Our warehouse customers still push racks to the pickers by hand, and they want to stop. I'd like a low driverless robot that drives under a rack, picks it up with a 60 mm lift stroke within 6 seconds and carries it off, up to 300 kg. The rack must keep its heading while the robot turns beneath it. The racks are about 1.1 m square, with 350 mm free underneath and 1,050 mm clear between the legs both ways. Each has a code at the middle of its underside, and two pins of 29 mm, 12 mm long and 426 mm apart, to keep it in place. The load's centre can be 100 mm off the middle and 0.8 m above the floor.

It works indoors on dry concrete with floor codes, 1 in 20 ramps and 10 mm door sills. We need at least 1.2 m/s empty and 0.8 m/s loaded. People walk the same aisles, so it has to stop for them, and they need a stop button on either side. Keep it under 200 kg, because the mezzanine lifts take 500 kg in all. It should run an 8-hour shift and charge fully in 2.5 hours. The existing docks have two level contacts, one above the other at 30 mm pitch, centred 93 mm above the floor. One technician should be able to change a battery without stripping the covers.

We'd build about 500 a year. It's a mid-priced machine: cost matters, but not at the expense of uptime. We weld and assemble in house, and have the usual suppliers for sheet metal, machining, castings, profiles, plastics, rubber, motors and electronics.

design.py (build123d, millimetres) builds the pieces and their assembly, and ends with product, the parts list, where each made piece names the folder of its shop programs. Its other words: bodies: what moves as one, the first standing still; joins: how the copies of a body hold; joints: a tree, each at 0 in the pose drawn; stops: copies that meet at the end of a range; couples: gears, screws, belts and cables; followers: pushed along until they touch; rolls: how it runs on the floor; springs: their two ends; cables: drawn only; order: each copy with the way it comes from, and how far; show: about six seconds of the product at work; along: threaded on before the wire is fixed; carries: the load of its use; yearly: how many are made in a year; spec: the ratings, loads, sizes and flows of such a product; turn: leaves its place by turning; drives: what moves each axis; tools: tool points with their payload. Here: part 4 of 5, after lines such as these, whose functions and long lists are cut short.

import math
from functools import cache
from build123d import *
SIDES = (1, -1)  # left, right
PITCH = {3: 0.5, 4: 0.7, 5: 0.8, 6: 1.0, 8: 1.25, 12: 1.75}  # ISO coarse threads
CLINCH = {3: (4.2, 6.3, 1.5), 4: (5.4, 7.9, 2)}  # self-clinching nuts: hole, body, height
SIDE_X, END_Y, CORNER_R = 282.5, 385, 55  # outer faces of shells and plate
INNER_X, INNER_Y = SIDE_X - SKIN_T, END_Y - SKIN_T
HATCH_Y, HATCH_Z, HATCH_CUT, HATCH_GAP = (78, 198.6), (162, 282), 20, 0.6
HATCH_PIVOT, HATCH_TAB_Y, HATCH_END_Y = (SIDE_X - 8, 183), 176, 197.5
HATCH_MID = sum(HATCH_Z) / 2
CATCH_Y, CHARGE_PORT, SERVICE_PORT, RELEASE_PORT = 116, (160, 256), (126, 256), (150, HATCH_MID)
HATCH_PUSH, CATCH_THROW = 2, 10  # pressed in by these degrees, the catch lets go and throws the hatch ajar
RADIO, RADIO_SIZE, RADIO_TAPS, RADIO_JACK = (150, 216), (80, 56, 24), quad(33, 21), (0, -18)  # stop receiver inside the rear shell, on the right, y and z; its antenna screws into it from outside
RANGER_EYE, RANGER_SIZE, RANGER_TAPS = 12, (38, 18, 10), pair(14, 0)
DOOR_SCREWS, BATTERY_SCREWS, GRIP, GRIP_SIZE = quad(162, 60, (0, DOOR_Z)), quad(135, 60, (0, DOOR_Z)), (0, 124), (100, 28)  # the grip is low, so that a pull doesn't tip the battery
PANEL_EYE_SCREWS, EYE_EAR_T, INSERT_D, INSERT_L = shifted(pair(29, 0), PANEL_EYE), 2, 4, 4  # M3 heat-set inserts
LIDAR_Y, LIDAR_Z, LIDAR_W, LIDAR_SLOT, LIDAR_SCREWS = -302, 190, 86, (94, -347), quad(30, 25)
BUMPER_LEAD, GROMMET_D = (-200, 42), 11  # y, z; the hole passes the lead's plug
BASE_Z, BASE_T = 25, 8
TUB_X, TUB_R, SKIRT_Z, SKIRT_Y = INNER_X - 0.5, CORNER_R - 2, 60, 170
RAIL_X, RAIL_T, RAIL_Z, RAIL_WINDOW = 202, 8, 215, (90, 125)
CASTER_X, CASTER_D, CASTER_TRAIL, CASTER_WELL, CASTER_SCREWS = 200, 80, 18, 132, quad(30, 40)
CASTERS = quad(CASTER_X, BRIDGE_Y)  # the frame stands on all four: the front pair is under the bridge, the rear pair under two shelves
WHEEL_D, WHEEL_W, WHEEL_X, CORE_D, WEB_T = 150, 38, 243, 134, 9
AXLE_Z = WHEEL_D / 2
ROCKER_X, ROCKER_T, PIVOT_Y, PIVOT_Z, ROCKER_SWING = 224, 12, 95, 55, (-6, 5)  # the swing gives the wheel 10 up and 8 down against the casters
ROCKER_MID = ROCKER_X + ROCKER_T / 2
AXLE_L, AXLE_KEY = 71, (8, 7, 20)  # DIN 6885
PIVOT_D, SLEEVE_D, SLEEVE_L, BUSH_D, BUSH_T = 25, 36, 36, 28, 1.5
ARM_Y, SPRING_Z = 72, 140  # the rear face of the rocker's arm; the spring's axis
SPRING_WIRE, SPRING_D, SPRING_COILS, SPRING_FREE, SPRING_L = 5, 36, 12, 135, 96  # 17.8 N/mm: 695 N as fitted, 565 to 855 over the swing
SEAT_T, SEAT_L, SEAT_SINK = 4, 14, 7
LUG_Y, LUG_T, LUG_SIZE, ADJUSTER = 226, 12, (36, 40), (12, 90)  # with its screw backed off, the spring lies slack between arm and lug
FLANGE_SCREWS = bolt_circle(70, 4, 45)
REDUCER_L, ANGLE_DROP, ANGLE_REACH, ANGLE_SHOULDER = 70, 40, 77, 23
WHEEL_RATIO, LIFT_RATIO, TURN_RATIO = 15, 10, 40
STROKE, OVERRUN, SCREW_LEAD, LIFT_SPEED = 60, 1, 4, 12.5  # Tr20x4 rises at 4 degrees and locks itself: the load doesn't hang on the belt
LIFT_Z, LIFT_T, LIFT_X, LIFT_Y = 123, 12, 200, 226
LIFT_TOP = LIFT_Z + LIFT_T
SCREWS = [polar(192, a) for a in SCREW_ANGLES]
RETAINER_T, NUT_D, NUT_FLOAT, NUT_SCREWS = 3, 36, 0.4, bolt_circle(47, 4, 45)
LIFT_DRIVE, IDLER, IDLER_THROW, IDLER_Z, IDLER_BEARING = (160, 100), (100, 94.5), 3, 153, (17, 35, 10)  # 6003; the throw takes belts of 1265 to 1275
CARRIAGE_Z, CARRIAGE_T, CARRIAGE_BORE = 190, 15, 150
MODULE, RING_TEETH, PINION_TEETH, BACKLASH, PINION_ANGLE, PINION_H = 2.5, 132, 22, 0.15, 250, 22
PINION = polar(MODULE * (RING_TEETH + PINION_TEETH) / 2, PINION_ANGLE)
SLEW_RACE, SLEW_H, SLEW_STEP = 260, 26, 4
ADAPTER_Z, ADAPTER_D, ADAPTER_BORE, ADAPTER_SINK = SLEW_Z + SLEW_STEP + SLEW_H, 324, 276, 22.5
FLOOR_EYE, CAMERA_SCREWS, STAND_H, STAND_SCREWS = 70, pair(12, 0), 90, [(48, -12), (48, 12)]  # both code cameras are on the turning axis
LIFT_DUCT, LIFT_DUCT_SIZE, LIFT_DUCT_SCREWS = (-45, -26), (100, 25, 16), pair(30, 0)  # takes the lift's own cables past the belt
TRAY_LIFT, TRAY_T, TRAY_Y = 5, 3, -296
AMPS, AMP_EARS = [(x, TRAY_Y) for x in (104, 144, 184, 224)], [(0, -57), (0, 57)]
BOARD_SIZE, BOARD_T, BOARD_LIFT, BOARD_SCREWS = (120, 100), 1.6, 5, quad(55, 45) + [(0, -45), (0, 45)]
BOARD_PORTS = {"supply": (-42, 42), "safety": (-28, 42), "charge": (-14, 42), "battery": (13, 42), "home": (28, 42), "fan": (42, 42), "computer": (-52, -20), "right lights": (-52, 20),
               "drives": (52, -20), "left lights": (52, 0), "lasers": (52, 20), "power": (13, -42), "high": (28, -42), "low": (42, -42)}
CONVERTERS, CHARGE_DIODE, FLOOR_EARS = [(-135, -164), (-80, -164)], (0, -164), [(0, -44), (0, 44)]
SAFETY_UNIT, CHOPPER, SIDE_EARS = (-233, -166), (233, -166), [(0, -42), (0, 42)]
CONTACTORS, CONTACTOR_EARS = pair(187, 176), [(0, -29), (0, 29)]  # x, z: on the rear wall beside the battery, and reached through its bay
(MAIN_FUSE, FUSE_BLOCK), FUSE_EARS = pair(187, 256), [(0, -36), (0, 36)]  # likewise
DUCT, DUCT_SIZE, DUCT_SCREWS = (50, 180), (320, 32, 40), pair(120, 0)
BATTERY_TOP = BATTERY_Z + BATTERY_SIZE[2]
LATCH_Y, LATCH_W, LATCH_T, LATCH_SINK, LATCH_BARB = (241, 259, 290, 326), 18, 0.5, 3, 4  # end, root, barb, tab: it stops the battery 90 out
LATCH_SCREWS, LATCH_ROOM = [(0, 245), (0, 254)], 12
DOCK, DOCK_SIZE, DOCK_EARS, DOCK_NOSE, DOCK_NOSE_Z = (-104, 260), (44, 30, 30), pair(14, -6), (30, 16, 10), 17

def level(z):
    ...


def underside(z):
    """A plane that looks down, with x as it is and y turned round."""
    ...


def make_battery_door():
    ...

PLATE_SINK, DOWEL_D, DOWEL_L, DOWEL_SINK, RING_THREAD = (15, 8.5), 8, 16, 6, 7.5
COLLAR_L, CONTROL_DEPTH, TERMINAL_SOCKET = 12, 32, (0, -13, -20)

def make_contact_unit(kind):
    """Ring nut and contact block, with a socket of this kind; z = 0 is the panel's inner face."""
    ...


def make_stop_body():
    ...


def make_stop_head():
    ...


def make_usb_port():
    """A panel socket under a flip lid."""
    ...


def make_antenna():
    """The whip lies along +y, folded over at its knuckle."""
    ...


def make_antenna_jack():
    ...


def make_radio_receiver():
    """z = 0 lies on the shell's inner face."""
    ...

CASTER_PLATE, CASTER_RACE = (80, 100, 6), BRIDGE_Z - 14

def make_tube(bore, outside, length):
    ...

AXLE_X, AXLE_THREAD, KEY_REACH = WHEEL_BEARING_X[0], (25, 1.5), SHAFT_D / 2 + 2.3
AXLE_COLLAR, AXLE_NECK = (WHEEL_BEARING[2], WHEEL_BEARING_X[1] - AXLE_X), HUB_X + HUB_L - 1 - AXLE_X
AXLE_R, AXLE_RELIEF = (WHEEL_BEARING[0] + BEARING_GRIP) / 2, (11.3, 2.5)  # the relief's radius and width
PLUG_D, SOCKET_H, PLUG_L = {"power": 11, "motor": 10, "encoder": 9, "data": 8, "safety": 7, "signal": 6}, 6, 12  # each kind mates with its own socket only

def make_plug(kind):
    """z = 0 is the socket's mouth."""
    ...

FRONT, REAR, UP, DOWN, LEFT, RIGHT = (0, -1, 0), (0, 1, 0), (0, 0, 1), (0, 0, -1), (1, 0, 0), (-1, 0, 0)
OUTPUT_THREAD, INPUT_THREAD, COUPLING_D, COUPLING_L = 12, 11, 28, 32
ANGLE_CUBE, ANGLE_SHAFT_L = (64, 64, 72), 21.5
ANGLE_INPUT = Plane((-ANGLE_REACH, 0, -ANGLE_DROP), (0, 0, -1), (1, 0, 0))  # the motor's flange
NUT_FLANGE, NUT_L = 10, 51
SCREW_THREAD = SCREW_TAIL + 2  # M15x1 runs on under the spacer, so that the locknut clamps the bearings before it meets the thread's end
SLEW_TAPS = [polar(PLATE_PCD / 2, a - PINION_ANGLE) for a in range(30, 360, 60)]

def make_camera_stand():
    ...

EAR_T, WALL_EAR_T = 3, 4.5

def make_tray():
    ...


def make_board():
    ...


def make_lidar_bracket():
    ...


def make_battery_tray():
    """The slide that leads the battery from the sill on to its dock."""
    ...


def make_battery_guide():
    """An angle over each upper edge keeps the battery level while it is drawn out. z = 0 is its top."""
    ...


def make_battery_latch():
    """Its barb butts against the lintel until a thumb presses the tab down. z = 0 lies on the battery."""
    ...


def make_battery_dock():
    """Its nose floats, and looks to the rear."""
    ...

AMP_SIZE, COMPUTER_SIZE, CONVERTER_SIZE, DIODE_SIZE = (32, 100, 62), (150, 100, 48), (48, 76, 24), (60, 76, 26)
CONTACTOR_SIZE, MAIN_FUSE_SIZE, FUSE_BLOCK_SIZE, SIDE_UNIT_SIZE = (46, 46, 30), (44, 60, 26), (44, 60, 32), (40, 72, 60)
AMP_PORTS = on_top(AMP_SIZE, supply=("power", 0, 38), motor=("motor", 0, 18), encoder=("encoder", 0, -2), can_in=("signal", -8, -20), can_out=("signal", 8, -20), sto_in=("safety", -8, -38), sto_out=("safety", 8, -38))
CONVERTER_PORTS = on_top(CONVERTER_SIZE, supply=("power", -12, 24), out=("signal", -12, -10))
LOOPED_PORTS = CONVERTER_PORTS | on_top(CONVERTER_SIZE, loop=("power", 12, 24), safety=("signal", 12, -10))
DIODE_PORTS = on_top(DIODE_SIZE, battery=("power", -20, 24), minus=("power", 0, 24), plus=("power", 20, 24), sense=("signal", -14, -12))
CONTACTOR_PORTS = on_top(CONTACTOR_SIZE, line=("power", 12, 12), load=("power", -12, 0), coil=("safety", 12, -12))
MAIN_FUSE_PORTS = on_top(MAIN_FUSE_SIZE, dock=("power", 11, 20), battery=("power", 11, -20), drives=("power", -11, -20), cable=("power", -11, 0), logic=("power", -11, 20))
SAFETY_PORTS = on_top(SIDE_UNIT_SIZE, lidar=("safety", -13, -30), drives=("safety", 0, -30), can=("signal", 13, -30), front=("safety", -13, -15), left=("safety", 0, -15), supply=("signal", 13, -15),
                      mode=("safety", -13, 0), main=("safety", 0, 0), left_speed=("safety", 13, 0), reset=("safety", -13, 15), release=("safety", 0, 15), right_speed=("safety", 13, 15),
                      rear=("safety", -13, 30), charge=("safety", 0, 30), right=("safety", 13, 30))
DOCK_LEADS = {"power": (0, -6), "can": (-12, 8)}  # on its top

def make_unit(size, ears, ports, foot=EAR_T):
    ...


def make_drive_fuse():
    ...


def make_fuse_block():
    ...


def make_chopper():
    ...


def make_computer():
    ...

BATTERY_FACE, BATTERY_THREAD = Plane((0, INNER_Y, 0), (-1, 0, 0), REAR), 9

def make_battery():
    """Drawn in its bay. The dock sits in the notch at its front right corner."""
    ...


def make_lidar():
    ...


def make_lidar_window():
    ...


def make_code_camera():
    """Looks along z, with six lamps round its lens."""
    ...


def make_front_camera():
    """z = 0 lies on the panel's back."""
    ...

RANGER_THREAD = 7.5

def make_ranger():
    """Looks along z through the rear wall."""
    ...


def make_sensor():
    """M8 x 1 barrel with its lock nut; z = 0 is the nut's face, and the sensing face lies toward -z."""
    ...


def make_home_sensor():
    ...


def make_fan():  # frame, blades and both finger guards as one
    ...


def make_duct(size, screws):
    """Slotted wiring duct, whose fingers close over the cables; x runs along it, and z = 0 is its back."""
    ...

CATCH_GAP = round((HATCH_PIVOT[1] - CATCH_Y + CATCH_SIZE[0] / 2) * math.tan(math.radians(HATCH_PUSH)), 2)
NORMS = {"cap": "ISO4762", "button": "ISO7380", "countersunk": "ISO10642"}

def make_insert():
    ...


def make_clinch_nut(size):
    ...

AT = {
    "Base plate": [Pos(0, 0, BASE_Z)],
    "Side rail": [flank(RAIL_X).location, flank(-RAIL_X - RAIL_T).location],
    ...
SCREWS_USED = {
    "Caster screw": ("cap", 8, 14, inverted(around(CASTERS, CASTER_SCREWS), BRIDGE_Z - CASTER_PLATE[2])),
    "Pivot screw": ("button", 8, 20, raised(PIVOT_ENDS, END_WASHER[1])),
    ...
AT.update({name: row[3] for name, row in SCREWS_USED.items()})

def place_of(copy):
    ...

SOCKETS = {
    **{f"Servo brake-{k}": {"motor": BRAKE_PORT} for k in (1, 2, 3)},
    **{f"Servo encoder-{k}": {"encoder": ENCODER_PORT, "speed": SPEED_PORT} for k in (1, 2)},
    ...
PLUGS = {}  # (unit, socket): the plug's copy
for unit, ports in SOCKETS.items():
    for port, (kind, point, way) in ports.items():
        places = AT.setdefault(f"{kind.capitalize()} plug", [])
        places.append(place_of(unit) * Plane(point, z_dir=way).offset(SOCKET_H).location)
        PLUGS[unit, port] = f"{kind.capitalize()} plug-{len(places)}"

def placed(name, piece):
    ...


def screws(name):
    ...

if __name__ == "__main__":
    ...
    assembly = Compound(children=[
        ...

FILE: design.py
        *placed("USB port", make_usb_port()),  # USB port
        *placed("Stop button", make_stop_body()),  # Stop button
        *placed("Stop button head", make_stop_head()),  # Stop button head
        *placed("Terminal unit", make_contact_unit("safety")),  # Terminal unit
        *placed("Data terminal", make_contact_unit("data")),  # Data terminal
        *placed("Charging terminal", make_contact_unit("power")),  # Charging terminal
        *placed("Antenna", make_antenna()),  # Antenna
        *placed("Antenna jack", make_antenna_jack()),  # Antenna jack
        *placed("Radio receiver", make_radio_receiver()),  # Radio receiver
        *placed("Lidar bracket", make_lidar_bracket()),  # Lidar bracket
        *placed("Lidar", make_lidar()),  # Lidar
        *placed("Lidar window", make_lidar_window()),  # Lidar window
        *placed("Front camera", make_front_camera()),  # Front camera
        *placed("Panel insert", make_insert()),  # Panel insert
        *placed("Camera stand", make_camera_stand()),  # Camera stand
        *placed("Code camera", make_code_camera()),  # Code camera

        *placed("Rear laser", make_ranger()),  # Rear laser
        *placed("Limit switch", make_sensor()),  # Limit switch
        *placed("Home switch", make_home_sensor()),  # Home switch
        *placed("Tray spacer", make_tube(4.3, 8, TRAY_LIFT)),  # Tray spacer
        *placed("Electronics tray", make_tray()),  # Electronics tray
        *placed("Tray nut", make_clinch_nut(4)),  # Tray nut
        *placed("Board standoff", make_tube(3, CLINCH[3][0], TRAY_T + BOARD_LIFT)),  # Board standoff
        *placed("Control board", make_board()),  # Control board
        *placed("Servo drive", make_unit(AMP_SIZE, AMP_EARS, AMP_PORTS)),  # Servo drive
        *placed("Computer", make_computer()),  # Computer
        *placed("24 V converter", make_unit(CONVERTER_SIZE, FLOOR_EARS, LOOPED_PORTS)),  # 24 V converter
        *placed("12 V converter", make_unit(CONVERTER_SIZE, FLOOR_EARS, CONVERTER_PORTS)),  # 12 V converter
        *placed("Charge diode", make_unit(DIODE_SIZE, FLOOR_EARS, DIODE_PORTS)),  # Charge diode
        *placed("Fuse block", make_fuse_block()),  # Fuse block
        *placed("Drive fuse", make_drive_fuse()),  # Drive fuse
        *placed("Main contactor", make_unit(CONTACTOR_SIZE, CONTACTOR_EARS, CONTACTOR_PORTS, WALL_EAR_T)),  # Main contactor
        *placed("Charge contactor", make_unit(CONTACTOR_SIZE, CONTACTOR_EARS, CONTACTOR_PORTS, WALL_EAR_T)),  # Charge contactor
        *placed("Main fuse", make_unit(MAIN_FUSE_SIZE, FUSE_EARS, MAIN_FUSE_PORTS, WALL_EAR_T)),  # Main fuse
        *placed("Safety controller", make_unit(SIDE_UNIT_SIZE, SIDE_EARS, SAFETY_PORTS)),  # Safety controller
        *placed("Brake chopper", make_chopper()),  # Brake chopper
        *placed("Fan", make_fan()),  # Fan
        *placed("Cable duct", make_duct(DUCT_SIZE, DUCT_SCREWS)),  # Cable duct
        *placed("Lift duct", make_duct(LIFT_DUCT_SIZE, LIFT_DUCT_SCREWS)),  # Lift duct
        *placed("Battery tray", make_battery_tray()),  # Battery tray
        *placed("Battery guide", make_battery_guide()),  # Battery guide
        *placed("Battery dock", make_battery_dock()),  # Battery dock
        *placed("Battery", make_battery()),  # Battery
        *placed("Battery latch", make_battery_latch()),  # Battery latch
        *placed("Battery door", make_battery_door()),  # Battery door
        *placed("Power plug", make_plug("power")),  # Power plug
        *placed("Motor plug", make_plug("motor")),  # Motor plug
        *placed("Encoder plug", make_plug("encoder")),  # Encoder plug
        *placed("Data plug", make_plug("data")),  # Data plug
        *placed("Safety plug", make_plug("safety")),  # Safety plug
        *placed("Signal plug", make_plug("signal")),  # Signal plug
        *screws("Caster screw"),  # Caster screw
        *screws("Pivot screw"),  # Pivot screw
        *screws("Root screw"),  # Root screw
        *screws("Seat screw"),  # Seat screw
        *screws("End screw"),  # End screw
        *screws("Post screw"),  # Post screw
        *screws("Housing screw"),  # Housing screw
        *screws("Reducer screw"),  # Reducer screw
        *screws("Motor screw"),  # Motor screw
        *screws("Wheel screw"),  # Wheel screw
        *screws("Retainer screw"),  # Retainer screw
        *screws("Bushing screw"),  # Bushing screw
        *screws("Gearbox screw"),  # Gearbox screw
        *screws("Shaft screw"),  # Shaft screw
        *screws("Idler screw"),  # Idler screw
        *screws("Guide screw"),  # Guide screw
        *screws("Nut screw"),  # Nut screw
        *screws("Slewing screw"),  # Slewing screw
        *screws("Adapter screw"),  # Adapter screw
        *screws("Plate screw"),  # Plate screw
        *screws("Locator screw"),  # Locator screw
        *screws("Ring screw"),  # Ring screw
        *screws("Foot screw"),  # Foot screw
        *screws("Shell screw"),  # Shell screw
        *screws("Deck screw"),  # Deck screw
        *screws("Cheek screw"),  # Cheek screw
        *screws("Cover screw"),  # Cover screw
        *screws("Wheel housing screw"),  # Wheel housing screw
        *screws("Hatch screw"),  # Hatch screw
        *screws("Catch screw"),  # Catch screw
        *screws("Panel screw"),  # Panel screw
        *screws("Lens screw"),  # Lens screw
        *screws("Block screw"),  # Block screw
        *screws("Strip screw"),  # Strip screw
        *screws("Bracket screw"),  # Bracket screw
        *screws("Lidar screw"),  # Lidar screw
        *screws("Stand screw"),  # Stand screw
        *screws("Camera screw"),  # Camera screw
        *screws("Laser screw"),  # Laser screw
        *screws("Tray screw"),  # Tray screw
        *screws("Board screw"),  # Board screw
        *screws("Unit screw"),  # Unit screw
        *screws("Floor screw"),  # Floor screw
        *screws("Wall screw"),  # Wall screw
        *screws("Fan screw"),  # Fan screw
        *screws("Duct screw"),  # Duct screw
        *screws("Comb screw"),  # Comb screw
        *screws("Dock screw"),  # Dock screw
        *screws("Latch screw"),  # Latch screw
        *screws("Battery screw"),  # Battery screw
        *screws("Door screw"),  # Door screw
    ])


# ================================================================ the product
def copies(name, *numbers):
    return [f"{name}-{k}" for k in numbers or range(1, len(AT[name]) + 1)]


def every(*names):
    return [copy for name in names for copy in copies(name)]


def share(name, index, parts=2):
    """The copies that belong to one of several like groups."""
    size = len(AT[name]) // parts
    return copies(name)[index * size:(index + 1) * size]


def shares(index, *names, parts=2):
    return [copy for name in names for copy in share(name, index, parts)]


def plugs_of(*units):
    return [plug for (unit, _), plug in PLUGS.items() if unit in units]


def axis_of(copy):
    return [round(v, 4) for v in Plane(place_of(copy)).z_dir]


def point_of(copy):
    return [round(v, 3) for v in place_of(copy).position]


def made(name, material, finish, **more):
    return {name: {"folder": name.lower().replace(" ", "_"), "material": material, "finish": finish, **more}}


def bought(unit, **parts):
    """The parts of one bought unit: name = (finish, grams, threads ...)."""
    return {name.replace("_", " "): {"bought": unit, "finish": finish, "grams": grams, **({"threads": sum(threads, [])} if threads else {})} for name, (finish, grams, *threads) in parts.items()}


def thread(size, plane, spots, depth, male=False, pitch=None):
    ends = [[[round(v, 3) for v in plane.from_local_coords((*s, z))] for z in (0, -depth)] for s in spots]
    return [{"male": male, "d": size, "pitch": pitch or PITCH[size], "from": a, "to": b} for a, b in ends]


STEEL, SHEET, SHAFT, ALU = "mild steel S235", "steel DC01", "steel C45", "aluminium 6061-T6"
WHITE, BLACK, GREY, ZINC = "#f1f0ee paint", "#1f1f21 paint", "#4c4c4e", "zinc steel"
CENTRE = [(0, 0)]
NECK, RING_NUT = (thread(22, Plane.XY, CENTRE, COLLAR_L, male, 1) for male in (True, False))
OUTPUT_TAPS = thread(5, Plane.XY, FLANGE_SCREWS, OUTPUT_THREAD)
ANGLE_TAPS = thread(5, Plane(ANGLE_INPUT.origin, ANGLE_INPUT.x_dir, -ANGLE_INPUT.z_dir), FLANGE_SCREWS, INPUT_THREAD)
SHAFT_TAP = thread(5, level(ANGLE_SHOULDER + ANGLE_SHAFT_L), CENTRE, 14)

PIECES = {
    **made("Base plate", STEEL, BLACK), **made("Side rail", STEEL, BLACK), **made("Caster bridge", STEEL, BLACK), **made("Battery bridge", STEEL, BLACK), **made("Front wall", STEEL, BLACK), **made("Rear wall", STEEL, BLACK),
    **made("Side frame", STEEL, BLACK), **made("Charging surround", SHEET, GREY + " paint"),
    **made("Rocker", STEEL, ZINC), **made("Caster shelf", STEEL, BLACK), **made("Pivot pin", SHAFT, "steel"), **made("Pivot sleeve", STEEL, ZINC), **made("End washer", STEEL, ZINC),
    **made("Bearing housing", SHAFT, "blackened steel"), **made("Axle", SHAFT, "steel", threads=thread(AXLE_THREAD[0], level(AXLE_L), CENTRE, AXLE_L - AXLE_NECK - AXLE_RELIEF[1], True, AXLE_THREAD[1])),
    **made("Hub", SHAFT, "blackened steel"), **made("Wheel core", ALU, "aluminium"), **made("Tread", "TPU", "#2a2a2b plastic"), **made("Hub cap", ALU, "#303032 paint"),
    **made("Lift post", SHAFT, ZINC), **made("Lift base", STEEL, ZINC), **made("Screw housing", SHAFT, "blackened steel"), **made("Bearing retainer", STEEL, ZINC), **made("Idler eccentric", SHAFT, "blackened steel"),
    **made("Guide shaft", "hardened shaft steel", "chrome"), **made("Stop sleeve", "acetal (POM)", "white plastic"), **made("Carriage", STEEL, ZINC), **made("Pinion", "case-hardening steel 16MnCr5", "steel"),
    **made("Turn adapter", ALU, BLACK), **made("Load plate", ALU, "#929294 paint"), **made("End pad", "rubber NBR", "#4a4a4b plastic"), **made("Side pad", "rubber NBR", "#4a4a4b plastic"),
    **made("Locator", "stainless steel 303", "chrome"), **made("Centre ring", ALU, "#7c7c7e paint"), **made("Bore sleeve", ALU, "aluminium"), **made("Camera window", "acrylic", "clear"),
    **made("Front shell", SHEET, WHITE), **made("Rear shell", SHEET, WHITE), **made("Hatch", SHEET, WHITE), **made("Hatch box", SHEET, WHITE),
    **made("Hood wall", SHEET, BLACK), **made("Hood ledge", SHEET, BLACK), **made("Left cheek", SHEET, BLACK), **made("Right cheek", SHEET, BLACK), **made("Top cover", SHEET, BLACK), **made("Deck", SHEET, BLACK),
    **made("Front panel", "ABS", GREY + " plastic"), **made("Wheel housing", "ABS", "#262628 plastic"), **made("Corner light", "acrylic", "#00e8f8 plastic"),
    **made("Contact block", "acetal (POM)", "#3c3c3e plastic"), **made("Charging strip", "copper", "silver"),
    **made("Lidar bracket", STEEL, BLACK), **made("Camera stand", SHEET, BLACK), **made("Electronics tray", "aluminium 5052-H32", "aluminium"), **made("Battery tray", SHEET, BLACK), **made("Battery guide", SHEET, BLACK), **made("Battery door", SHEET, WHITE),
    **made("Control board", "FR4", "green plastic"), **made("Cable comb", "acetal (POM)", "white plastic"),
    **made("Spring lug", STEEL, BLACK), **made("Wheel spring", "spring steel", "blackened steel"), **made("Spring seat", SHAFT, "blackened steel"), **made("Pivot washer", SHAFT, "blackened steel"),
    **bought("twin-wheel swivel castor 80 mm, 300 kg", Caster_plate=(ZINC, 520), Caster_fork=(ZINC, 500), Caster_wheel=("#2a2a2b plastic", 260)),
    **bought("flanged plain bush 25x28x16.5, bronze with PTFE", Pivot_bush=("phosphor bronze", 20)),
    **bought("polyurethane buffer 25x30 with M6 stud", Rocker_buffer=("#c8962a plastic", 24, thread(6, Plane.XY, CENTRE, BASE_T - 0.5, True))),
    "Circlip": {"bought": "internal circlip DIN 472 47x1.75", "material": "spring steel", "finish": "blackened steel", "grams": 6, "flexible": True},
    **bought("laminated shim 16x30x1, peels by 0.05", Post_shim=("stainless steel", 4)),
    **bought("laminated flange shim 36x58x1, peels by 0.05", Nut_shim=("stainless steel", 11)),
    **bought("ball bearing 6906-2RS 30x47x9", Wheel_bearing_outer=("steel", 30), Wheel_bearing_inner=("steel", 15)),
    **bought("angular-contact ball bearing 7202-2RS 15x35x11", Screw_bearing_outer=("steel", 32), Screw_bearing_inner=("steel", 14)),
    **bought("ball bearing 6003-2RS 17x35x10", Idler_bearing_outer=("steel", 27), Idler_bearing_inner=("steel", 13)),
    **bought("parallel key DIN 6885 A 8x7x20", Axle_key=("steel", 8)),
    **bought("spacer ring 30x36x5", Axle_spacer=("steel", 12)),
    **bought("spacer ring 15x21x3", Screw_spacer=("steel", 4)),
    **bought("self-locking shaft nut M25x1.5", Axle_nut=("steel", 28, thread(AXLE_THREAD[0], level(7), CENTRE, 7, pitch=AXLE_THREAD[1]))),
    **bought("self-locking shaft nut M15x1", Screw_locknut=("steel", 10, thread(15, level(5), CENTRE, 5, pitch=1))),
    **bought("servo motor 48 V 400 W 3000 rpm 1.27 Nm, with 24 V power-off brake of 1.3 Nm and absolute encoder with a safe sin/cos output, PL d", Servo_stator=(BLACK, 950), Servo_rotor=("steel", 380), Servo_brake=(BLACK, 330), Servo_encoder=("black plastic", 80)),
    **bought("servo motor 48 V 200 W 3000 rpm 0.64 Nm, with 24 V power-off brake and absolute encoder", Turn_stator=(BLACK, 650), Turn_rotor=("steel", 280), Turn_brake=(BLACK, 330), Turn_encoder=("black plastic", 80)),
    **bought("planetary reducer 15:1, size 60, 44 Nm, with lip seal", Wheel_reducer_case=("aluminium", 720, OUTPUT_TAPS, thread(5, underside(-REDUCER_L), FLANGE_SCREWS, INPUT_THREAD)), Wheel_reducer_output=("steel", 330), Wheel_reducer_input=("steel", 110)),
    **bought("right-angle planetary reducer 10:1, size 60, 15 Nm, output on taper-roller bearings for 3200 N radial", Lift_reducer_case=("aluminium", 1350, OUTPUT_TAPS, ANGLE_TAPS), Lift_reducer_output=("steel", 380, SHAFT_TAP), Lift_reducer_input=("steel", 130)),
    **bought("right-angle planetary reducer 40:1, size 60, 40 Nm, output on taper-roller bearings for 3200 N radial", Turn_reducer_case=("aluminium", 1350, OUTPUT_TAPS, ANGLE_TAPS), Turn_reducer_output=("steel", 380, SHAFT_TAP), Turn_reducer_input=("steel", 130)),
    **bought("lead screw Tr20x4, self-locking, whirled from 25 bar with a solid thrust collar and machined end, with greased bronze nut, its flange tapped", Lead_screw=("steel", 353, thread(15, level(SCREW_THREAD), CENTRE, SCREW_THREAD, True, 1)), Lead_nut=("phosphor bronze", 390, thread(6, Plane.XY, NUT_SCREWS, NUT_FLANGE))),
    **bought("steel timing pulley HTD 5M, 30 teeth, 15 bore with keyway", Screw_pulley=("steel", 245)),
    **bought("timing pulley HTD 5M, 30 teeth, 14 bore with keyway", Motor_pulley=("aluminium", 87)),
    "Belt": {"bought": "timing belt HTD 1270-5M-15, endless", "material": "rubber CR", "finish": "black rubber", "grams": 70},
    **bought("large washer 5.3x20x1.5", Shaft_washer=(ZINC, 3)),
    **bought("large washer ISO 7093 6.4x18x1.6", Idler_washer=(ZINC, 3)),
    **bought("flanged linear ball bushing LMK20UU", Ball_bushing=("steel", 180)),
    **bought("four-point slewing ring bearing 196x335x30, sealed, 132 outer teeth of module 2.5, with a dowel hole and a dowel slot", Slewing_inner_ring=("steel", 4400), Slewing_ring_gear=("blackened steel", 6100, thread(8, level(SLEW_STEP + SLEW_H), SLEW_TAPS, 16))),
    **bought("magnetic push-to-open catch, holds 15 N, throws 10", Hatch_catch=("black plastic", 14, thread(4, underside(0), CENTRE, 9)), Catch_plunger=("steel", 5)),
    **bought("panel socket for cable charging, 48 V 20 A, touch-proof", Charging_socket=("black plastic", 20, NECK)),
    **bought("panel socket, Ethernet", Service_socket=("black plastic", 15, NECK)),
    **bought("ring terminal M4, 4 mm2", Strip_lug=("copper", 3)),
    **bought("brass spacer sleeve 4.3x8x8", Strip_sleeve=("brass", 2.4)),
    "Grommet": {"bought": "slit push-in grommet, 3 bore, for a hole of 11", "material": "rubber EPDM", "finish": "black rubber", "grams": 0.7},
    "Edge trim": {"bought": "open push-in grommet for a hole of 56 in 8 mm plate", "material": "rubber EPDM", "finish": "black rubber", "grams": 4},
    **bought("RGB LED strip 24 V 2 W with a data line, in a clear sleeve, with socket", LED_strip=("white plastic", 6)),
    "Bumper": {"bought": "safety edge 20 high with 8k2 contact strip, self-adhesive, made to length", "material": "rubber EPDM", "finish": "#2c2c2d plastic", "grams": 330},
    **bought("latching push button 22 mm, green, two contacts, 60 V 1 A", Power_button=("black plastic", 14, NECK), Power_button_cap=("#6fae72 plastic", 3)),
    **bought("push button 22 mm, blue, 24 V 3 A", Reset_button=("black plastic", 14, NECK), Reset_button_cap=("#1f7fe0 plastic", 3)),
    **bought("push button 22 mm, yellow, two contacts, 24 V 3 A", Release_button=("black plastic", 14, NECK), Release_button_cap=("#e8c020 plastic", 3)),
    **bought("selector switch 22 mm, manual and automatic", Mode_selector=("black plastic", 20, NECK)),
    **bought("panel socket 22 mm, USB, with flip lid", USB_port=("black plastic", 20, NECK)),
    **bought("emergency stop button 22 mm, 40 mushroom, latching, two opening contacts", Stop_button=("#c8281e plastic", 10, NECK), Stop_button_head=("#d42a20 plastic", 25)),
    **bought("ring nut with contact block and socket for 22 mm controls", Terminal_unit=("black plastic", 22, RING_NUT)),
    **bought("ring nut with data coupler for 22 mm sockets", Data_terminal=("black plastic", 22, RING_NUT)),
    **bought("ring nut with 20 A coupler for 22 mm sockets", Charging_terminal=("black plastic", 24, RING_NUT)),
    **bought("Wi-Fi rod antenna, SMA", Antenna=("#2c2c2d plastic", 14, thread(6.35, Plane.XY, CENTRE, 8, True, 0.706))),
    **bought("SMA jack with lead", Antenna_jack=("brass", 4, thread(6.35, Plane.XY, CENTRE, 8, pitch=0.706))),
    **bought("radio stop receiver 2.4 GHz, PL d, with two safe outputs that open on a lost signal, 24 V 2 W, with SMA jack and lead", Radio_receiver=("black plastic", 120, thread(3, Plane.XY, RADIO_TAPS, 6), thread(6.35, Plane.XY, [RADIO_JACK], 8, pitch=0.706))),
    **bought("2D safety lidar, 240 degrees, PL d, with switched fields to 3 m and two safe outputs, 24 V 4 W", Lidar=("#1a1a1b plastic", 420, thread(4, underside(0), LIDAR_SCREWS, 8)), Lidar_window=("#0e0e10 plastic", 80)),
    **bought("docking camera module, USB 5 V 1 W", Front_camera=("#58585a plastic", 30)),
    **bought("code camera with six LEDs and crossed polarisers against glare, Ethernet with power, 3 W", Code_camera=("black plastic", 160, thread(4, underside(0), CAMERA_SCREWS, 10))),
    **bought("laser distance sensor 24 V 0.5 W, CAN", Rear_laser=("black plastic", 12, thread(3, Plane.XY, RANGER_TAPS, RANGER_THREAD))),
    **bought("inductive proximity sensor M8x1, 3 mm, 24 V", Limit_switch=("stainless steel", 12, thread(8, Plane.XY, CENTRE, RAIL_T, True, 1))),
    **bought("inductive proximity sensor M8x1, 2 mm, 24 V", Home_switch=("stainless steel", 12, thread(8, Plane.XY, CENTRE, CARRIAGE_T, True, 1))),
    **bought("spacer sleeve 4.3x8x5", Tray_spacer=("aluminium", 0.5)),
    **bought("servo drive 48 V, 12 A rated, 35 A peak, CANopen, with two-channel safe torque off, a quick-stop input, 24 V logic supply, and a brake output on its own 24 V feed with a release input", Servo_drive=("#30343a paint", 330)),
    **bought("fanless navigation computer with Wi-Fi, 12 V 25 W", Computer=("#3a3c40 paint", 1100)),
    **bought("DC/DC converter 48 V to 24 V, 120 W, with electronic overload protection", **{"24_V_converter": ("aluminium", 220)}),
    **bought("DC/DC converter 48 V to 12 V, 60 W, with electronic overload protection", **{"12_V_converter": ("aluminium", 200)}),
    **bought("fuse block 58 V for five blade fuses, with minus bar", Fuse_block=("black plastic", 150)),
    **bought("blade fuse 58 V 15 A", Drive_fuse=("#2a7fd0 plastic", 1.5)),
    **bought("ideal-diode module 60 V 30 A, with a 24 V output that reports voltage on its input", Charge_diode=("aluminium", 160)),
    **bought("DC contactor 48 V 100 A with precharge and mirror contact, 24 V coil", Main_contactor=("black plastic", 190)),
    **bought("DC contactor 48 V 30 A with mirror contact, 24 V coil", Charge_contactor=("black plastic", 150)),
    **bought("main fuse 58 V 40 A slow, in a block with branch fuses of 20, 20 and 7.5 A", Main_fuse=("black plastic", 130)),
    **bought("safety controller 24 V, PL e, with two 8k2 edge inputs, two-channel inputs, two sin/cos inputs for safe speed, direction, ramp and standstill, safe outputs of 2 A, monitoring of two contactors, CAN, and plug-in terminals on one side for a switch and a radio receiver", Safety_controller=("#e8c020 plastic", 300)),
    **bought("brake chopper 57 V with 4 ohm resistor, 800 W for 2 s, 40 W steady", Brake_chopper=("aluminium", 330)),
    **bought("fan 60x15, 24 V 2 W, with finger guards", Fan=("black plastic", 35)),
    **bought("slotted wiring duct 32x40, PVC", Cable_duct=("#808488 plastic", 70)),
    **bought("slotted wiring duct 25x16, PVC", Lift_duct=("#808488 plastic", 12)),
    **bought("LiFePO4 battery 48 V 30 Ah in a steel case, with BMS, protection, thermistors and a wake input", Battery=("#202226 paint", 17000, thread(5, BATTERY_FACE, BATTERY_SCREWS, BATTERY_THREAD),
             thread(3, level(BATTERY_TOP - LATCH_SINK), LATCH_SCREWS, BATTERY_THREAD))),
    "Battery latch": {"bought": "drawer stop clip, a spring leaf with a barb", "material": "stainless spring steel 301", "finish": "stainless steel", "grams": 6.5, "flexible": True},
    **bought("floating drawer connector, 2 x 75 A and 6 signal pins, touch-proof", Battery_dock=("#e0a818 plastic", 60)),
    **bought("keyed power plug, 60 A", Power_plug=("#e0a818 plastic", 6)),
    **bought("keyed motor plug, 30 A, with brake pins", Motor_plug=("#e07018 plastic", 5)),
    **bought("keyed encoder plug", Encoder_plug=("#3a9a4a plastic", 4)),
    **bought("keyed data plug, shielded", Data_plug=("#2a62c0 plastic", 3)),
    **bought("keyed plug for the stop circuit", Safety_plug=("#e8c020 plastic", 2)),
    **bought("keyed signal plug", Signal_plug=("black plastic", 2)),
    "Dowel": {"bought": f"ISO2338 {DOWEL_D}x{DOWEL_L}"},
    "Hatch nut": {"bought": "CLINCH M3"},
    "Tray nut": {"bought": "CLINCH M4"},
    "Hatch washer": {"bought": "NYLON M3"},
    "Strip nut": {"bought": "ISO4032 M4"},
    "Adjusting screw": {"bought": "ISO4017 M{}x{}".format(*ADJUSTER)},
    "Adjusting nut": {"bought": f"ISO4032 M{ADJUSTER[0]}"},
    "Board standoff": {"bought": "STANDOFF M3x8"},
    "Panel insert": {"bought": f"INSERT M3x{INSERT_L}"},
    **{name: {"bought": f"{NORMS[kind]} M{size}x{length}"} for name, (kind, size, length, _) in SCREWS_USED.items()},
}
for name in ("Plate screw", "Wheel housing screw", "Block screw", "Strip screw", "Deck screw", "Cheek screw", "Cover screw", "Wheel screw"):
    PIECES[name]["finish"] = "blackened steel"
PIECES["Shell screw"]["finish"] = ZINC
PIECES["Rocker buffer"]["material"] = "TPU"

SIDE_NAMES = ("left", "right")
PIVOT_CAPS, POST_CAPS, GUIDE_CAPS = copies("End washer", 1, 2), copies("End washer", 3, 4, 5, 6), copies("End washer", 7, 8, 9, 10)
BODIES = {
    "chassis": ["Base plate-1"],
    "carriage": every("Carriage", "Lead nut", "Nut shim", "Nut screw", "Guide shaft", "Guide screw", "Slewing inner ring", "Slewing screw", "Turn reducer case", "Turn stator", "Turn brake", "Turn encoder", "Home switch")
    + GUIDE_CAPS + share("End screw", 1) + share("Dowel", 0) + share("Gearbox screw", 1) + share("Motor screw", 3, 4) + plugs_of("Turn brake-1", "Turn encoder-1"),
    "plate": every("Load plate", "Slewing ring gear", "Turn adapter", "Adapter screw", "Plate screw", "End pad", "Side pad", "Locator", "Locator screw", "Centre ring", "Ring screw", "Bore sleeve", "Camera window") + share("Dowel", 1),
    "pinion": ["Pinion-1", "Turn reducer output-1", "Shaft washer-2", "Shaft screw-2"],
    "turn rotor": ["Turn rotor-1", "Turn reducer input-1"],
    "lift pulley": ["Motor pulley-1", "Lift reducer output-1", "Shaft washer-1", "Shaft screw-1"],
    "lift rotor": ["Servo rotor-3", "Lift reducer input-1"],
    "idler": every("Idler bearing outer"),
    "hatch": ["Hatch-1"],
    "plunger": ["Catch plunger-1"],
    **{f"screw {k + 1}": shares(k, "Lead screw", "Screw pulley", "Screw spacer", "Screw bearing inner", "Screw locknut", parts=3) for k in range(3)},
    **{f"caster {k + 1}": share("Caster fork", k, 4) for k in range(4)},
    **{f"caster wheels {k + 1}": share("Caster wheel", k, 4) for k in range(4)},
}
for k, side in enumerate(SIDE_NAMES):
    motor = [f"Servo {part}-{k + 1}" for part in ("stator", "brake", "encoder")]
    BODIES[f"{side} rocker"] = shares(k, "Rocker", "Seat screw", "Pivot sleeve", "Pivot bush", "Bearing housing", "Circlip", "Wheel bearing outer", "Housing screw", "Reducer screw", "Wheel reducer case") + motor + share("Motor screw", k, 4) + plugs_of(*motor)
    BODIES[f"{side} rocker"] += copies("Spring seat", k + 1)
    BODIES[f"{side} wheel"] = shares(k, "Tread", "Wheel core", "Hub", "Hub cap", "Wheel screw", "Axle", "Axle key", "Axle spacer", "Axle nut", "Wheel bearing inner", "Wheel reducer output")
    BODIES[f"{side} rotor"] = [f"Servo rotor-{k + 1}", f"Wheel reducer input-{k + 1}"]


def joined(kind, first, second):
    """Joins each copy of first to the copy of second that it belongs to."""
    a, b = (copies(x) if isinstance(x, str) else x for x in (first, second))
    return [[copy, b[k * len(b) // len(a)], kind] for k, copy in enumerate(a)]


JOINS = [
    # MAG fillet welds on frame, battery tray and guides, and rockers, TIG stitches on the hood, spot welds on the hatch box and the surround.
    # The rails' seams skip 40 under each pivot, and the shelves' feet are welded from inside, clear of the lift posts.
    *joined("weld", every("Side rail", "Caster bridge", "Caster shelf", "Battery bridge", "Front wall", "Rear wall"), "Base plate"),
    *joined("weld", "Side rail", "Caster bridge"),
    *joined("weld", "Battery tray", "Battery bridge"),
    *joined("weld", every("Battery tray", "Battery guide"), "Rear wall"),
    *joined("weld", "Caster shelf", "Side rail"),
    *joined("weld", "Spring lug", "Side rail"),
    *joined("weld", "Pivot sleeve", "Rocker"),
    *joined("weld", every("Top cover", "Hood ledge"), "Hood wall"),
    *joined("weld", "Hatch box", "Rear shell"),
    *joined("weld", "Charging surround", "Front wall"),
    *joined("press", "Pivot pin", "Side rail"),
    *joined("press", "Pivot bush", "Pivot sleeve"),
    *joined("press", "Wheel bearing inner", "Axle"),
    *joined("press", "Idler bearing inner", "Idler eccentric"),
    *joined("press", "Hub cap", "Wheel core"),
    *joined("press", share("Dowel", 0), "Carriage"),
    *joined("press", share("Dowel", 1), "Turn adapter"),
    *joined("press", "Grommet", every("Front wall", "Rear wall")),
    *joined("press", "Edge trim", ["Side rail-2"]),
    *joined("press", "Hatch nut", "Hatch box"),  # clinched: the sheet flows into a groove in the shank
    *joined("press", every("Tray nut", "Board standoff"), "Electronics tray"),  # clinched likewise
    *joined("press", "Panel insert", "Front panel"),  # knurled, and melted in
    *[[plug, unit, "press"] for (unit, _), plug in PLUGS.items()],  # pushed in by hand, and latched
    *joined("press", "Drive fuse", "Fuse block"),  # spring contacts grip the blades
    *joined("overmould", "Tread", "Wheel core"),  # bonded by the primer, and keyed by knurl and grooves
    *joined("glue", every("End pad", "Side pad"), "Load plate"),
    *joined("glue", "Corner light", every("Front shell", "Rear shell")),
    *joined("glue", "Bore sleeve", "Centre ring"),  # retaining compound
    *joined("glue", "Camera window", "Bore sleeve"),
    *joined("glue", "LED strip", "Corner light"),  # face to the light guide, with clear adhesive
    *joined("glue", "Bumper", every("Front wall", "Rear wall")),
]


def hinge(name, on, at, axis, moves=None, **more):
    return {"name": name, "type": "hinge", "on": on, "moves": moves or name, "at": list(at), "axis": list(axis), **more}


HATCH_SWING = round(2 * math.degrees(math.atan2(HATCH_Y[1] - HATCH_PIVOT[1], SIDE_X - HATCH_PIVOT[0])), 1)
JOINTS = [
    {"name": "lift", "type": "slide", "on": "chassis", "moves": "carriage", "at": [0, 0, CARRIAGE_Z], "axis": UP, "range": [0, STROKE]},
    hinge("turn", "carriage", (0, 0, ADAPTER_Z), UP, "plate"),
    hinge("pinion", "carriage", (*PINION, CARRIAGE_Z), UP),
    hinge("turn rotor", "carriage", point_of("Turn rotor-1"), LEFT),
    *[hinge(f"screw {k + 1}", "chassis", (*c, LIFT_TOP), UP) for k, c in enumerate(SCREWS)],
    hinge("lift pulley", "chassis", (*LIFT_DRIVE, LIFT_Z), UP),
    hinge("lift rotor", "chassis", point_of("Servo rotor-3"), LEFT),
    hinge("idler", "chassis", (*IDLER, IDLER_Z), UP),
    hinge("hatch", "chassis", (*HATCH_PIVOT, HATCH_MID), UP, range=[-HATCH_PUSH, HATCH_SWING], holds_by=["Catch plunger-1", "Hatch-1"]),
    {"name": "plunger", "type": "slide", "on": "chassis", "moves": "plunger", "at": [INNER_X, CATCH_Y, HATCH_MID], "axis": LEFT, "range": [-CATCH_GAP, CATCH_THROW]},
    *[hinge(f"{side} rocker", "chassis", (s * (ROCKER_X + SLEEVE_L / 2), PIVOT_Y, PIVOT_Z), LEFT, range=list(ROCKER_SWING)) for side, s in zip(SIDE_NAMES, SIDES)],  # they follow the floor
    *[hinge(f"caster {k + 1}", "chassis", (*c, CASTER_RACE), UP) for k, c in enumerate(CASTERS)],
    *[hinge(f"caster wheels {k + 1}", f"caster {k + 1}", (x, y - CASTER_TRAIL, CASTER_D / 2), LEFT) for k, (x, y) in enumerate(CASTERS)],
]
COUPLES = [
    {"follows": "pinion", "drive": "turn", "ratio": -RING_TEETH / PINION_TEETH, "between": ["Pinion-1", "Slewing ring gear-1"]},
    {"follows": "turn rotor", "drive": "pinion", "ratio": TURN_RATIO, "between": ["Turn reducer input-1", "Turn reducer output-1"], "unit": True},
    *[{"follows": f"screw {k}", "drive": "lift", "ratio": -360 / SCREW_LEAD, "between": [f"Lead screw-{k}", f"Lead nut-{k}"], "unit": True} for k in (1, 2, 3)],
    *[{"follows": f"screw {k}", "drive": "screw 1", "between": [f"Screw pulley-{k}", "Screw pulley-1"], "belt": "Belt-1"} for k in (2, 3)],
    {"follows": "lift pulley", "drive": "screw 1", "between": ["Motor pulley-1", "Screw pulley-1"], "belt": "Belt-1"},
    {"follows": "idler", "drive": "lift pulley", "between": ["Idler bearing outer-1", "Motor pulley-1"], "belt": "Belt-1", "crossed": True},
    {"follows": "lift rotor", "drive": "lift pulley", "ratio": LIFT_RATIO, "between": ["Lift reducer input-1", "Lift reducer output-1"], "unit": True},
]
# The rear casters are the tipping line: 880 N m hold the loaded frame down, enough for 300 kg set 300 aft, or for 2.7 m/s2 with the load's centre 1 m high.
# A pivot's collar stays shut up to 250 N m, against 70 in use and 160 with the rocker on its buffer. A lead screw's collar presses on its pulley with 36 MPa at the current limit.
DRIVES = [
    {"joint": "lift", "by": ["Servo stator-3", "Servo rotor-3"], "rated": 6000, "peak": 9000, "speed": LIFT_SPEED, "brake": True},  # the peak is the drive's current limit
    {"joint": "turn", "by": ["Turn stator-1", "Turn rotor-1"], "rated": 120, "peak": 230, "speed": 3000 * 6 / TURN_RATIO * PINION_TEETH / RING_TEETH, "brake": True},
]
STOPS = [{"joint": "hatch", "at": -HATCH_PUSH, "between": ["Hatch-1", "Hatch catch-1"]}, {"joint": "hatch", "at": HATCH_SWING, "between": ["Hatch-1", "Rear shell-1"]}]
SPRINGS = []

for k, (side, s) in enumerate(zip(SIDE_NAMES, SIDES), 1):
    JOINTS += [
        hinge(f"{side} wheel", f"{side} rocker", (s * (WHEEL_X + WHEEL_W / 2), 0, AXLE_Z), LEFT),
        hinge(f"{side} rotor", f"{side} rocker", point_of(f"Servo rotor-{k}"), LEFT),
    ]
    COUPLES.append({"follows": f"{side} rotor", "drive": f"{side} wheel", "ratio": WHEEL_RATIO, "between": [f"Wheel reducer input-{k}", f"Wheel reducer output-{k}"], "unit": True})
    DRIVES.append({"joint": f"{side} wheel", "by": [f"Servo stator-{k}", f"Servo rotor-{k}"], "rated": 17, "peak": 50, "speed": 3000 * 6 / WHEEL_RATIO, "brake": True})
    STOPS += [{"joint": f"{side} rocker", "at": swing, "between": [f"Rocker-{k}", buffer]} for swing, buffer in zip(ROCKER_SWING[::-1], share("Rocker buffer", k - 1))]
    SPRINGS.append({"copy": f"Wheel spring-{k}", "from": [f"{side} rocker", [s * ROCKER_MID, ARM_Y + SEAT_T, SPRING_Z]], "to": ["chassis", [s * ROCKER_MID, ARM_Y + SEAT_T + SPRING_L, SPRING_Z]]})

# ---------------------------------------------------------------- order of assembly
def first(*names):
    return [{"put": list(names)}]


def put(names, way, travel):
    return [{"put": [names] if isinstance(names, str) else names, "from": list(way), "travel": travel}]


def along_axis(names, travel, sign=1):
    """Each copy comes in along its own z axis."""
    names = copies(names) if isinstance(names, str) else names
    ways = dict.fromkeys(tuple(axis_of(n)) for n in names)
    return [step for way in ways for step in put([n for n in names if tuple(axis_of(n)) == way], [sign * v for v in way], travel)]


def driven_in(*sets):
    """Screws, each along its own axis."""
    sets = [copies(s) if isinstance(s, str) else s for s in sets]
    return [step for names in sets for step in along_axis(names, SCREWS_USED[names[0].rpartition("-")[0]][2] + 10)]


def group(name, *steps):
    return [{"group": name, "steps": sum(steps, [])}]


def gearmotor(name, reducer, motor, index):
    parts = lambda stem, names: [f"{stem[0]} {n}-{stem[1]}" for n in names]
    servo = parts(motor, ("stator", "rotor", "brake", "encoder"))
    return group(name, first(*parts(reducer, ("reducer case", "reducer output", "reducer input"))), put(servo, [-v for v in axis_of(servo[0])], 45), driven_in(share("Motor screw", index, 4)))


def wheel_unit(k):
    side, out, back = SIDE_NAMES[k], (SIDES[k], 0, 0), (-SIDES[k], 0, 0)
    one, bearing = lambda name: f"{name}-{k + 1}", lambda n: [f"Wheel bearing {ring}-{2 * k + n}" for ring in ("outer", "inner")]
    return [
        *gearmotor(f"{side} gearmotor", ("Wheel", k + 1), ("Servo", k + 1), k),
        *group(f"{side} axle", first(one("Axle")), put(bearing(1), back, 20), put(bearing(2), out, 60)),
        *group(f"{side} wheel", first(one("Wheel core")), [{"put": [one("Tread")], "in_place": "poured"}], put(one("Hub cap"), out, 15)),
        *group(f"{side} drive", first(one("Rocker")), put(one("Pivot sleeve"), out, 25), along_axis(share("Pivot bush", k), 25), put(one("Spring seat"), REAR, 160), driven_in(share("Seat screw", k)),
               put(one("Bearing housing"), out, 25), driven_in(share("Housing screw", k)), put(f"@{side} axle", back, 90), put(one("Circlip"), back, 20), put(f"@{side} gearmotor", back, 50), driven_in(share("Reducer screw", k)),
               put(one("Axle spacer"), out, 50), along_axis([one("Axle key")], 15), put(one("Hub"), out, 45), put(one("Axle nut"), out, 20), put(f"@{side} wheel", out, 70), driven_in(share("Wheel screw", k))),
    ]


def suspension(k):
    """The spring goes in slack, and its screw winds the preload on."""
    way_in = [[0, SEAT_L, 0], [100 * SIDES[k], 0, 0]]
    return [*[{"put": [copy], "path": way_in} for copy in (f"Wheel spring-{k + 1}", f"Spring seat-{k + 3}")],
            *group(f"{SIDE_NAMES[k]} adjuster", first(f"Adjusting screw-{k + 1}"), put(f"Adjusting nut-{k + 1}", FRONT, ADJUSTER[1])), *put(f"@{SIDE_NAMES[k]} adjuster", REAR, ADJUSTER[1])]


def bearings(kind, numbers):
    return [f"{kind} bearing {ring}-{n}" for n in numbers for ring in ("outer", "inner")]


def controls(stem, *numbers):
    return [f"{stem}{part}-{n}" for n in numbers for part in ("", " head" if stem == "Stop button" else " cap")]


def casters(*numbers):
    return [step for k in numbers for step in put(shares(k, "Caster plate", "Caster fork", "Caster wheel", parts=4), DOWN, 100) + driven_in(share("Caster screw", k, 4))]


def shell_lights(*numbers):
    inward = lambda n: [-math.copysign(math.sqrt(0.5), v) for v in (place_of(f"Corner light-{n}") * Pos(1, -1)).position][:2] + [0]
    return [step for n in numbers for name in ("Corner light", "LED strip") for step in put(f"{name}-{n}", inward(n), 60)]


LIFT_MOTOR, LIFT_UNITS = ("Servo brake-3", "Servo encoder-3"), ("Turn brake-1", "Turn encoder-1", "Code camera-1", "Code camera-2")
WHEEL_UNITS = ("Servo brake-1", "Servo encoder-1", "Servo brake-2", "Servo encoder-2")
HOOD_UNITS = (*copies("Terminal unit", 1, 2, 3, 4, 5), "Data terminal-1")
HATCH_UNITS = ("Charging terminal-1", "Data terminal-2", "Terminal unit-6")
LATE_UNITS = (*HOOD_UNITS, *HATCH_UNITS, *copies("LED strip"), "Safety controller-1")  # each cover brings its own leads, which are plugged in while the next is still off
ORDER = [
    *first("Base plate-1"),
    *put(every("Caster bridge", "Caster shelf", "Battery bridge"), UP, 60), *put(every("Side rail"), UP, 100), *put(every("Spring lug"), UP, 200), *put("Battery tray-1", UP, 40), *put(every("Front wall", "Rear wall"), UP, 300), *put(every("Battery guide"), UP, 40),
    *put("Charging surround-1", FRONT, 20), *along_axis("Grommet", 15), *along_axis("Edge trim", 20), *casters(0, 1, 2, 3),
    *along_axis("Pivot pin", 90), *along_axis("Pivot washer", 20), *driven_in("Root screw"), *put(every("Rocker buffer"), UP, 40),
    *put(every("Lift post"), UP, 280), *driven_in("Post screw"), *put(every("Post shim"), UP, 20),
    *group("contacts", first("Contact block-1"), put(every("Charging strip"), FRONT, 10), driven_in("Strip screw"), put(every("Strip sleeve"), REAR, 20), put(every("Strip lug"), REAR, 15), put(every("Strip nut"), REAR, 15)),
    *put("@contacts", FRONT, 30), *driven_in("Block screw"),
    *[{"put": [laser], "path": [[0, -1, 0], [math.copysign(180, x) - x, 0, 0], [0, 0, 260]]} for laser in every("Rear laser") for x in point_of(laser)[:1]], *driven_in("Laser screw"),
    *put(every("24 V converter", "12 V converter", "Charge diode", "Safety controller", "Brake chopper", "Battery dock"), UP, 280), *driven_in("Floor screw", "Dock screw"),
    *put(every("Main contactor", "Charge contactor", "Main fuse", "Fuse block"), FRONT, 40), {"put": every("Wall screw"), "path": [[0, -50, 0], [0, 0, 180]]},
    *group("tray", first("Electronics tray-1"), put(every("Board standoff", "Tray nut"), DOWN, 15), put("Control board-1", UP, 10), driven_in("Board screw"), put(every("Servo drive", "Computer"), UP, 20), driven_in("Unit screw")),
    *put(every("Tray spacer"), UP, 220), *put("@tray", UP, 220), *driven_in("Tray screw"),
    *group("front panel", first("Front panel-1"), along_axis("Panel insert", 10), put("Front camera-1", REAR, 15), driven_in("Lens screw")), *put("@front panel", UP, 70), *driven_in("Panel screw"),
    *group("lidar", first("Lidar bracket-1"), put(["Lidar-1", "Lidar window-1"], UP, 20), driven_in("Lidar screw")),
    {"put": ["@lidar"], "path": [[0, 10, 0], [0, 0, 170]]}, *driven_in("Bracket screw"),
    *wheel_unit(0), *put("@left drive", LEFT, 280), *wheel_unit(1), *put("@right drive", RIGHT, 280),
    *along_axis(PIVOT_CAPS, 30), *driven_in("Pivot screw"), *suspension(0), *suspension(1),
    *along_axis(plugs_of(*WHEEL_UNITS), 15),
    *gearmotor("lift gearmotor", ("Lift", 1), ("Servo", 3), 2),
    *gearmotor("turn gearmotor", ("Turn", 1), ("Turn", 1), 3),
    *group("upward camera", first("Camera stand-1"), put("Code camera-1", UP, 10), driven_in(share("Stand screw", 0))),
    *group("carriage", first("Carriage-1"), put(share("Dowel", 0), UP, 20), put(every("Guide shaft"), DOWN, 20), driven_in("Guide screw"), put("Home switch-1", DOWN, 30), put("@turn gearmotor", DOWN, 60), driven_in(share("Gearbox screw", 1))),
    *group("lift", first("Lift base-1"), put(every("Ball bushing"), DOWN, 50), driven_in("Bushing screw"), put(every("Screw housing"), UP, 35),
           *[put(bearings("Screw", [n]), UP, 35) for n in range(1, 7)], put(every("Bearing retainer"), UP, 20), driven_in("Retainer screw"), put(copies("Screw spacer", 1, 3, 5), UP, 20), put(every("Screw pulley"), UP, 20),
           put("@lift gearmotor", DOWN, 60), driven_in(share("Gearbox screw", 0)), along_axis(plugs_of(*LIFT_MOTOR), 80), put("Motor pulley-1", UP, 40), put("Shaft washer-1", UP, 10), driven_in(["Shaft screw-1"]),
           [{"put": ["Belt-1"], "in_place": "wound"}],  # endless, laid slack over the pulleys
           put("Idler eccentric-1", UP, 50), *[put(bearings("Idler", [n]), UP, 35) for n in (1, 2)], put("Idler washer-1", UP, 10), driven_in("Idler screw"),
           *[put(shares(k, "Lead screw", "Lead nut", parts=3), UP, 80) for k in range(3)], put(copies("Screw spacer", 2, 4, 6), DOWN, 20), put(every("Screw locknut"), DOWN, 20),
           put("Code camera-2", DOWN, 20), driven_in("Camera screw"), put("@upward camera", UP, 170), driven_in(share("Stand screw", 1)), put(every("Stop sleeve"), UP, 150), put("Cable comb-1", UP, 20), driven_in("Comb screw"),
           put("Lift duct-1", UP, 50), driven_in(share("Duct screw", 2, 3)), put(every("Nut shim"), UP, 130),
           put("@carriage", UP, 260), driven_in("Nut screw"), along_axis(GUIDE_CAPS, 15), driven_in(share("End screw", 1)),
           put(["Slewing inner ring-1", "Slewing ring gear-1"], UP, 110), driven_in("Slewing screw"), put("Pinion-1", UP, 40), put("Shaft washer-2", UP, 10), driven_in(["Shaft screw-2"]),
           put("Turn adapter-1", UP, 80), driven_in("Adapter screw"), put(share("Dowel", 1), UP, 20), along_axis(plugs_of(*LIFT_UNITS), 15)),
    *along_axis(plugs_of(*[u for u in SOCKETS if u not in (*LIFT_MOTOR, *LIFT_UNITS, *WHEEL_UNITS, *LATE_UNITS)]), 15),
    *put("@lift", UP, 280), *along_axis(POST_CAPS, 190), *driven_in(share("End screw", 0)),
    *along_axis("Limit switch", 40), *put("Fan-1", LEFT, 80), *driven_in("Fan screw"), *along_axis("Cable duct", 110), *driven_in(copies("Duct screw", 1, 2, 3, 4)),
    *put("Side frame-1", LEFT, 70), *put("Side frame-2", RIGHT, 70), *driven_in("Foot screw"),
    *put("Bumper-1", FRONT, 320), *put("Bumper-2", REAR, 320),
    *group("rear shell", first("Rear shell-1"), put("Hatch box-1", RIGHT, 40), along_axis("Hatch nut", 10), put(every("Charging socket", "Service socket"), LEFT, 50), put(controls("Release button", 1), LEFT, 50),
           put(every("Hatch catch", "Catch plunger"), LEFT, 50), driven_in("Catch screw"), along_axis(HATCH_UNITS, 20, -1), put("Hatch-1", LEFT, 30), put("Hatch washer-1", LEFT, 30), driven_in("Hatch screw"),
           put("Radio receiver-1", LEFT, 40), driven_in(copies("Shell screw", 13, 14, 15, 16)), along_axis("Antenna", 20), along_axis("Antenna jack", 20, -1), shell_lights(3, 4), along_axis(plugs_of(*HATCH_UNITS, *copies("LED strip", 3, 4)), 15)),
    *put("@rear shell", REAR, 380), *driven_in(copies("Shell screw", *range(5, 11))),
    *group("hood", first("Hood wall-1"), put("Hood ledge-1", DOWN, 20), put("Top cover-1", UP, 20), put(every("Left cheek", "Right cheek"), REAR, 340), driven_in("Cheek screw"),
           put(controls("Power button", 1), LEFT, 50), put(controls("Reset button", 1), RIGHT, 50), put(controls("Stop button", 1), LEFT, 50), put(controls("Stop button", 2), RIGHT, 50),
           along_axis(every("Mode selector", "USB port"), 50), along_axis(HOOD_UNITS, 20, -1), along_axis(plugs_of(*HOOD_UNITS), 15)),
    *put("@hood", UP, 90), *driven_in("Cover screw", copies("Shell screw", 11, 12)), *along_axis(plugs_of("Safety controller-1"), 15),
    *group("front shell", first("Front shell-1"), shell_lights(1, 2), along_axis(plugs_of(*copies("LED strip", 1, 2)), 15)), *put("@front shell", FRONT, 440), *driven_in(copies("Shell screw", 1, 2, 3, 4)),
    *put("Deck-1", FRONT, 430), *driven_in("Deck screw"),
    *along_axis("Wheel housing", 40), *driven_in("Wheel housing screw"),
    *group("centre ring", first("Centre ring-1"), put("Bore sleeve-1", DOWN, 25), put("Camera window-1", DOWN, 10)),
    *group("plate", first("Load plate-1"), put("@centre ring", DOWN, 25), driven_in("Ring screw"), put(every("Locator"), UP, 25), driven_in("Locator screw"), put(every("End pad", "Side pad"), UP, 10)),
    *put("@plate", UP, 50), *driven_in("Plate screw"),
    *[{"put": [fuse], "path": [[-50, 0, 0], [0, 60, 0]]} for fuse in every("Drive fuse")],  # through the battery bay, as in service
    *group("battery", first("Battery-1"), put("Battery latch-1", UP, 20), driven_in("Latch screw"), put("Battery door-1", REAR, 10), driven_in("Battery screw")), *put("@battery", REAR, 180), *driven_in("Door screw"),
]


# ================================================================ cables
BEND = 3.5  # diameters
BODY_OF = {copy: body for body, members in BODIES.items() for copy in members}


def lead(copy, point, way):
    """Where a cable leaves a piece: its body, the place, and the way out."""
    place = place_of(copy)
    at = (place * Pos(*point)).position
    return BODY_OF.get(copy, "chassis"), at, (place * Pos(Vector(point) + Vector(way))).position - at


def plug(unit, port):
    return lead(PLUGS[unit if "-" in unit else f"{unit}-1", port], (0, 0, PLUG_L), UP)


def header(port, along=0):
    x, y = BOARD_PORTS[port]
    return lead("Control board-1", (x, y + along, BOARD_T + 4), UP)


def socket(unit, number):
    return plug(f"{unit}-{number}", "lead")


def dock(pole):
    return lead("Battery dock-1", (*DOCK_LEADS[pole], DOCK_SIZE[2]), UP)


def laser(number, side):
    return lead(f"Rear laser-{number}", (RANGER_SIZE[0] / 2 * side, 0, -RANGER_SIZE[2] / 2), (side, 0, 0))


def bumper(end):
    return "chassis", Vector(-TUB_X, -end * BUMPER_LEAD[0], BUMPER_LEAD[1]), Vector(LEFT)


def tail(copy, z):
    return lead(copy, (0, 0, z), (0, 0, math.copysign(1, z)))


def side_terminal(along):
    """On the outer side of the safety controller."""
    return lead("Safety controller-1", (-SIDE_UNIT_SIZE[0] / 2, along, 45), RIGHT)


def cable(d, colour, start, end, *corners, carried=0):
    """From start to end round corners, with an arc at each. The first corners may be carried with the start: a loop that hangs deepest as drawn."""
    path = [start[1], *map(Vector, corners), end[1]]
    stations = [start]
    for k, (before, corner, after) in enumerate(zip(path, path[1:], path[2:])):
        body = start[0] if k < carried else "chassis"
        a, b = (corner - before).normalized(), (after - corner).normalized()
        setback = BEND * d * math.tan(math.radians(a.get_angle(b)) / 2)
        stations += [(body, corner - a * setback, a), (body, corner + b * setback, b)]
    stations.append((end[0], end[1], -end[2]))
    return {"d": d, "finish": f"{colour} rubber", "through": [[body, [round(v, 2) for v in at], [round(v, 3) for v in way]] for body, at, way in stations]}


# Rails. Each cable has plus and minus, but for the two single cores to the charging strips:
#   48 V, 25 A rated, 60 A for seconds, 6 mm2: battery > dock > main fuse, 40 A slow > main contactor (precharge) > fuse block, 5 x 15 A > 2.5 mm2 > servo drives 1 to 4, and brake chopper
#   48 V, 15 A in, 2.5 mm2, 20 A fuses: charging strips > charge diode > charge contactor, or touch-proof hatch socket > main fuse > battery
#   24 V, 3.6 A used of 5: main fuse, 7.5 A branch > 24 V converter > control board, 2 A fuse > rear lasers, switches, fan, lights, sounder
#                          and 24 V converter > safety controller > lidar, radio receiver, lift switch, both contactors, the drives' logic and encoders, and the four brakes of 0.3 A
#   12 V, 3 A used of 5: 24 V converter's input loop > 12 V converter > computer > cameras (power in the data cable)
# On and off: one contact of the green button wakes the battery, through board and dock; the other tells the control board, which shuts the computer down within the battery's off delay.
# Drives (10 A rated at the motor; 35 A peak against the motors' 30 A; each feeds its motor and brake by one cable, and reads the encoder by another): 1 right wheel, 2 left wheel, 3 turn, 4 lift.
#   One yellow cable runs from the safety controller through all four, with both channels of safe torque off, the quick-stop line, the logic's 24 V, the brakes' switched 24 V and the release line.
#   CAN runs computer > control board > drives 1 to 4, safety controller, battery and rear lasers; drive 4 ends it.
# Control board: inputs for the power button, both lift limits, turn home and voltage on the strips; outputs for fan, four lights and sounder. No stop runs through it or over CAN, and it can't reset one.
# Stop circuit, all on the safety controller: two channels from each stop button and from the radio receiver, an 8k2 input for each bumper, the lidar's two outputs and its field selection, sin/cos from both wheel encoders,
# mode, reset, release, the low switch on the right rail, and the mirror contacts of both contactors.
#   Bumper: torque and the brakes' 24 V are cut at once, with no ramp, and the contactors open. Only the blue button resets it.
#   Lidar field: the quick-stop line ramps the drives down at 1 m/s2, and the controller checks the ramp against the encoders. It cuts torque and the brakes' 24 V at standstill, within 0.1 s if the ramp is missed,
#     and after 1.5 s in any case. The brakes alone give 520 N. The field is 1.2 m long up to 1.0 m/s and 2.2 m up to 1.5, against 0.95 and 1.95 to stop loaded and downhill after such a fault. It clears by itself.
#   Stop button, on the robot or by radio, or a lost radio signal: the same checked ramp; then torque and the brakes' 24 V are cut, and the contactors open. Only the blue button resets it.
#   Safe speed: 1.5 m/s forward, and 0.05 in reverse or with the field muted for docking, where a bumper is the only guard: 3 mm to switch, 3 to react and 2 to brake lie within its chamber of 9.
#     It turns on the spot on ground that the lidar has just seen clear, with its corners under 0.3 m/s, and elsewhere at the creep. Overspeed trips it as a bumper does. The rear lasers only help to steer.
#   Reversing lock: unless the low switch on the right rail sees the carriage, the robot can't reverse, except to back off a pressed front bumper in manual mode. A cut lead reads as a raised lift.
#     If the lift's drive reports 10 mm or more and the switch still sees the carriage, driving is barred.
#   Charging: the diode keeps the battery off the strips. The charge contactor closes only at checked standstill, once a charger's voltage is on them, and opens before torque returns.
#     A mirror contact that doesn't fall back bars driving; voltage that stays on the strips when the charger stops shows a shorted diode.
#   The chopper takes the braking energy if the battery is full or cut off.
#   In manual mode the robot may creep away from a pressed bumper, and that way only. While the yellow button behind the hatch is held, torque is off and the wheels' brakes are lifted; if the battery is flat, a charger feeds them.
# Outside the ducts, cables that run together are tied into bundles and to the frame; the ties are left off
CABLES = [
    # 48 V: battery, main fuse, contactor, fuse block, drives, chopper
    cable(9, "red", dock("power"), plug("Main fuse", "battery"), (-104, 254, 162), (-176, 254, 162), (-176, 254, 236)),
    cable(9, "red", plug("Main fuse", "drives"), plug("Main contactor", "line"), (-198, 296, 236), (-246, 296, 188), (-244, 373.7, 155), (-170, 373.7, 81), (170, 373.7, 81), (244, 373.7, 155), (264, 298, 152), (199, 298, 188)),
    cable(9, "red", plug("Main contactor", "load"), plug("Fuse block", "supply"), (175, 296, 176), (198, 296, 236)),
    cable(6, "red", plug("Fuse block", "a"), plug("Servo drive-1", "supply"), (176, 280, 276), (244, 220, 190), (244, -118, 190), (244, -158, 230), (244, -230, 230), (132, -230, 230), (104, -258, 230)),
    cable(6, "red", plug("Fuse block", "b"), plug("Servo drive-2", "supply"), (198, 288, 276), (244, 230, 183), (244, -120, 183), (251, -166, 230), (251, -237, 230), (166, -237, 230), (144, -258, 230)),
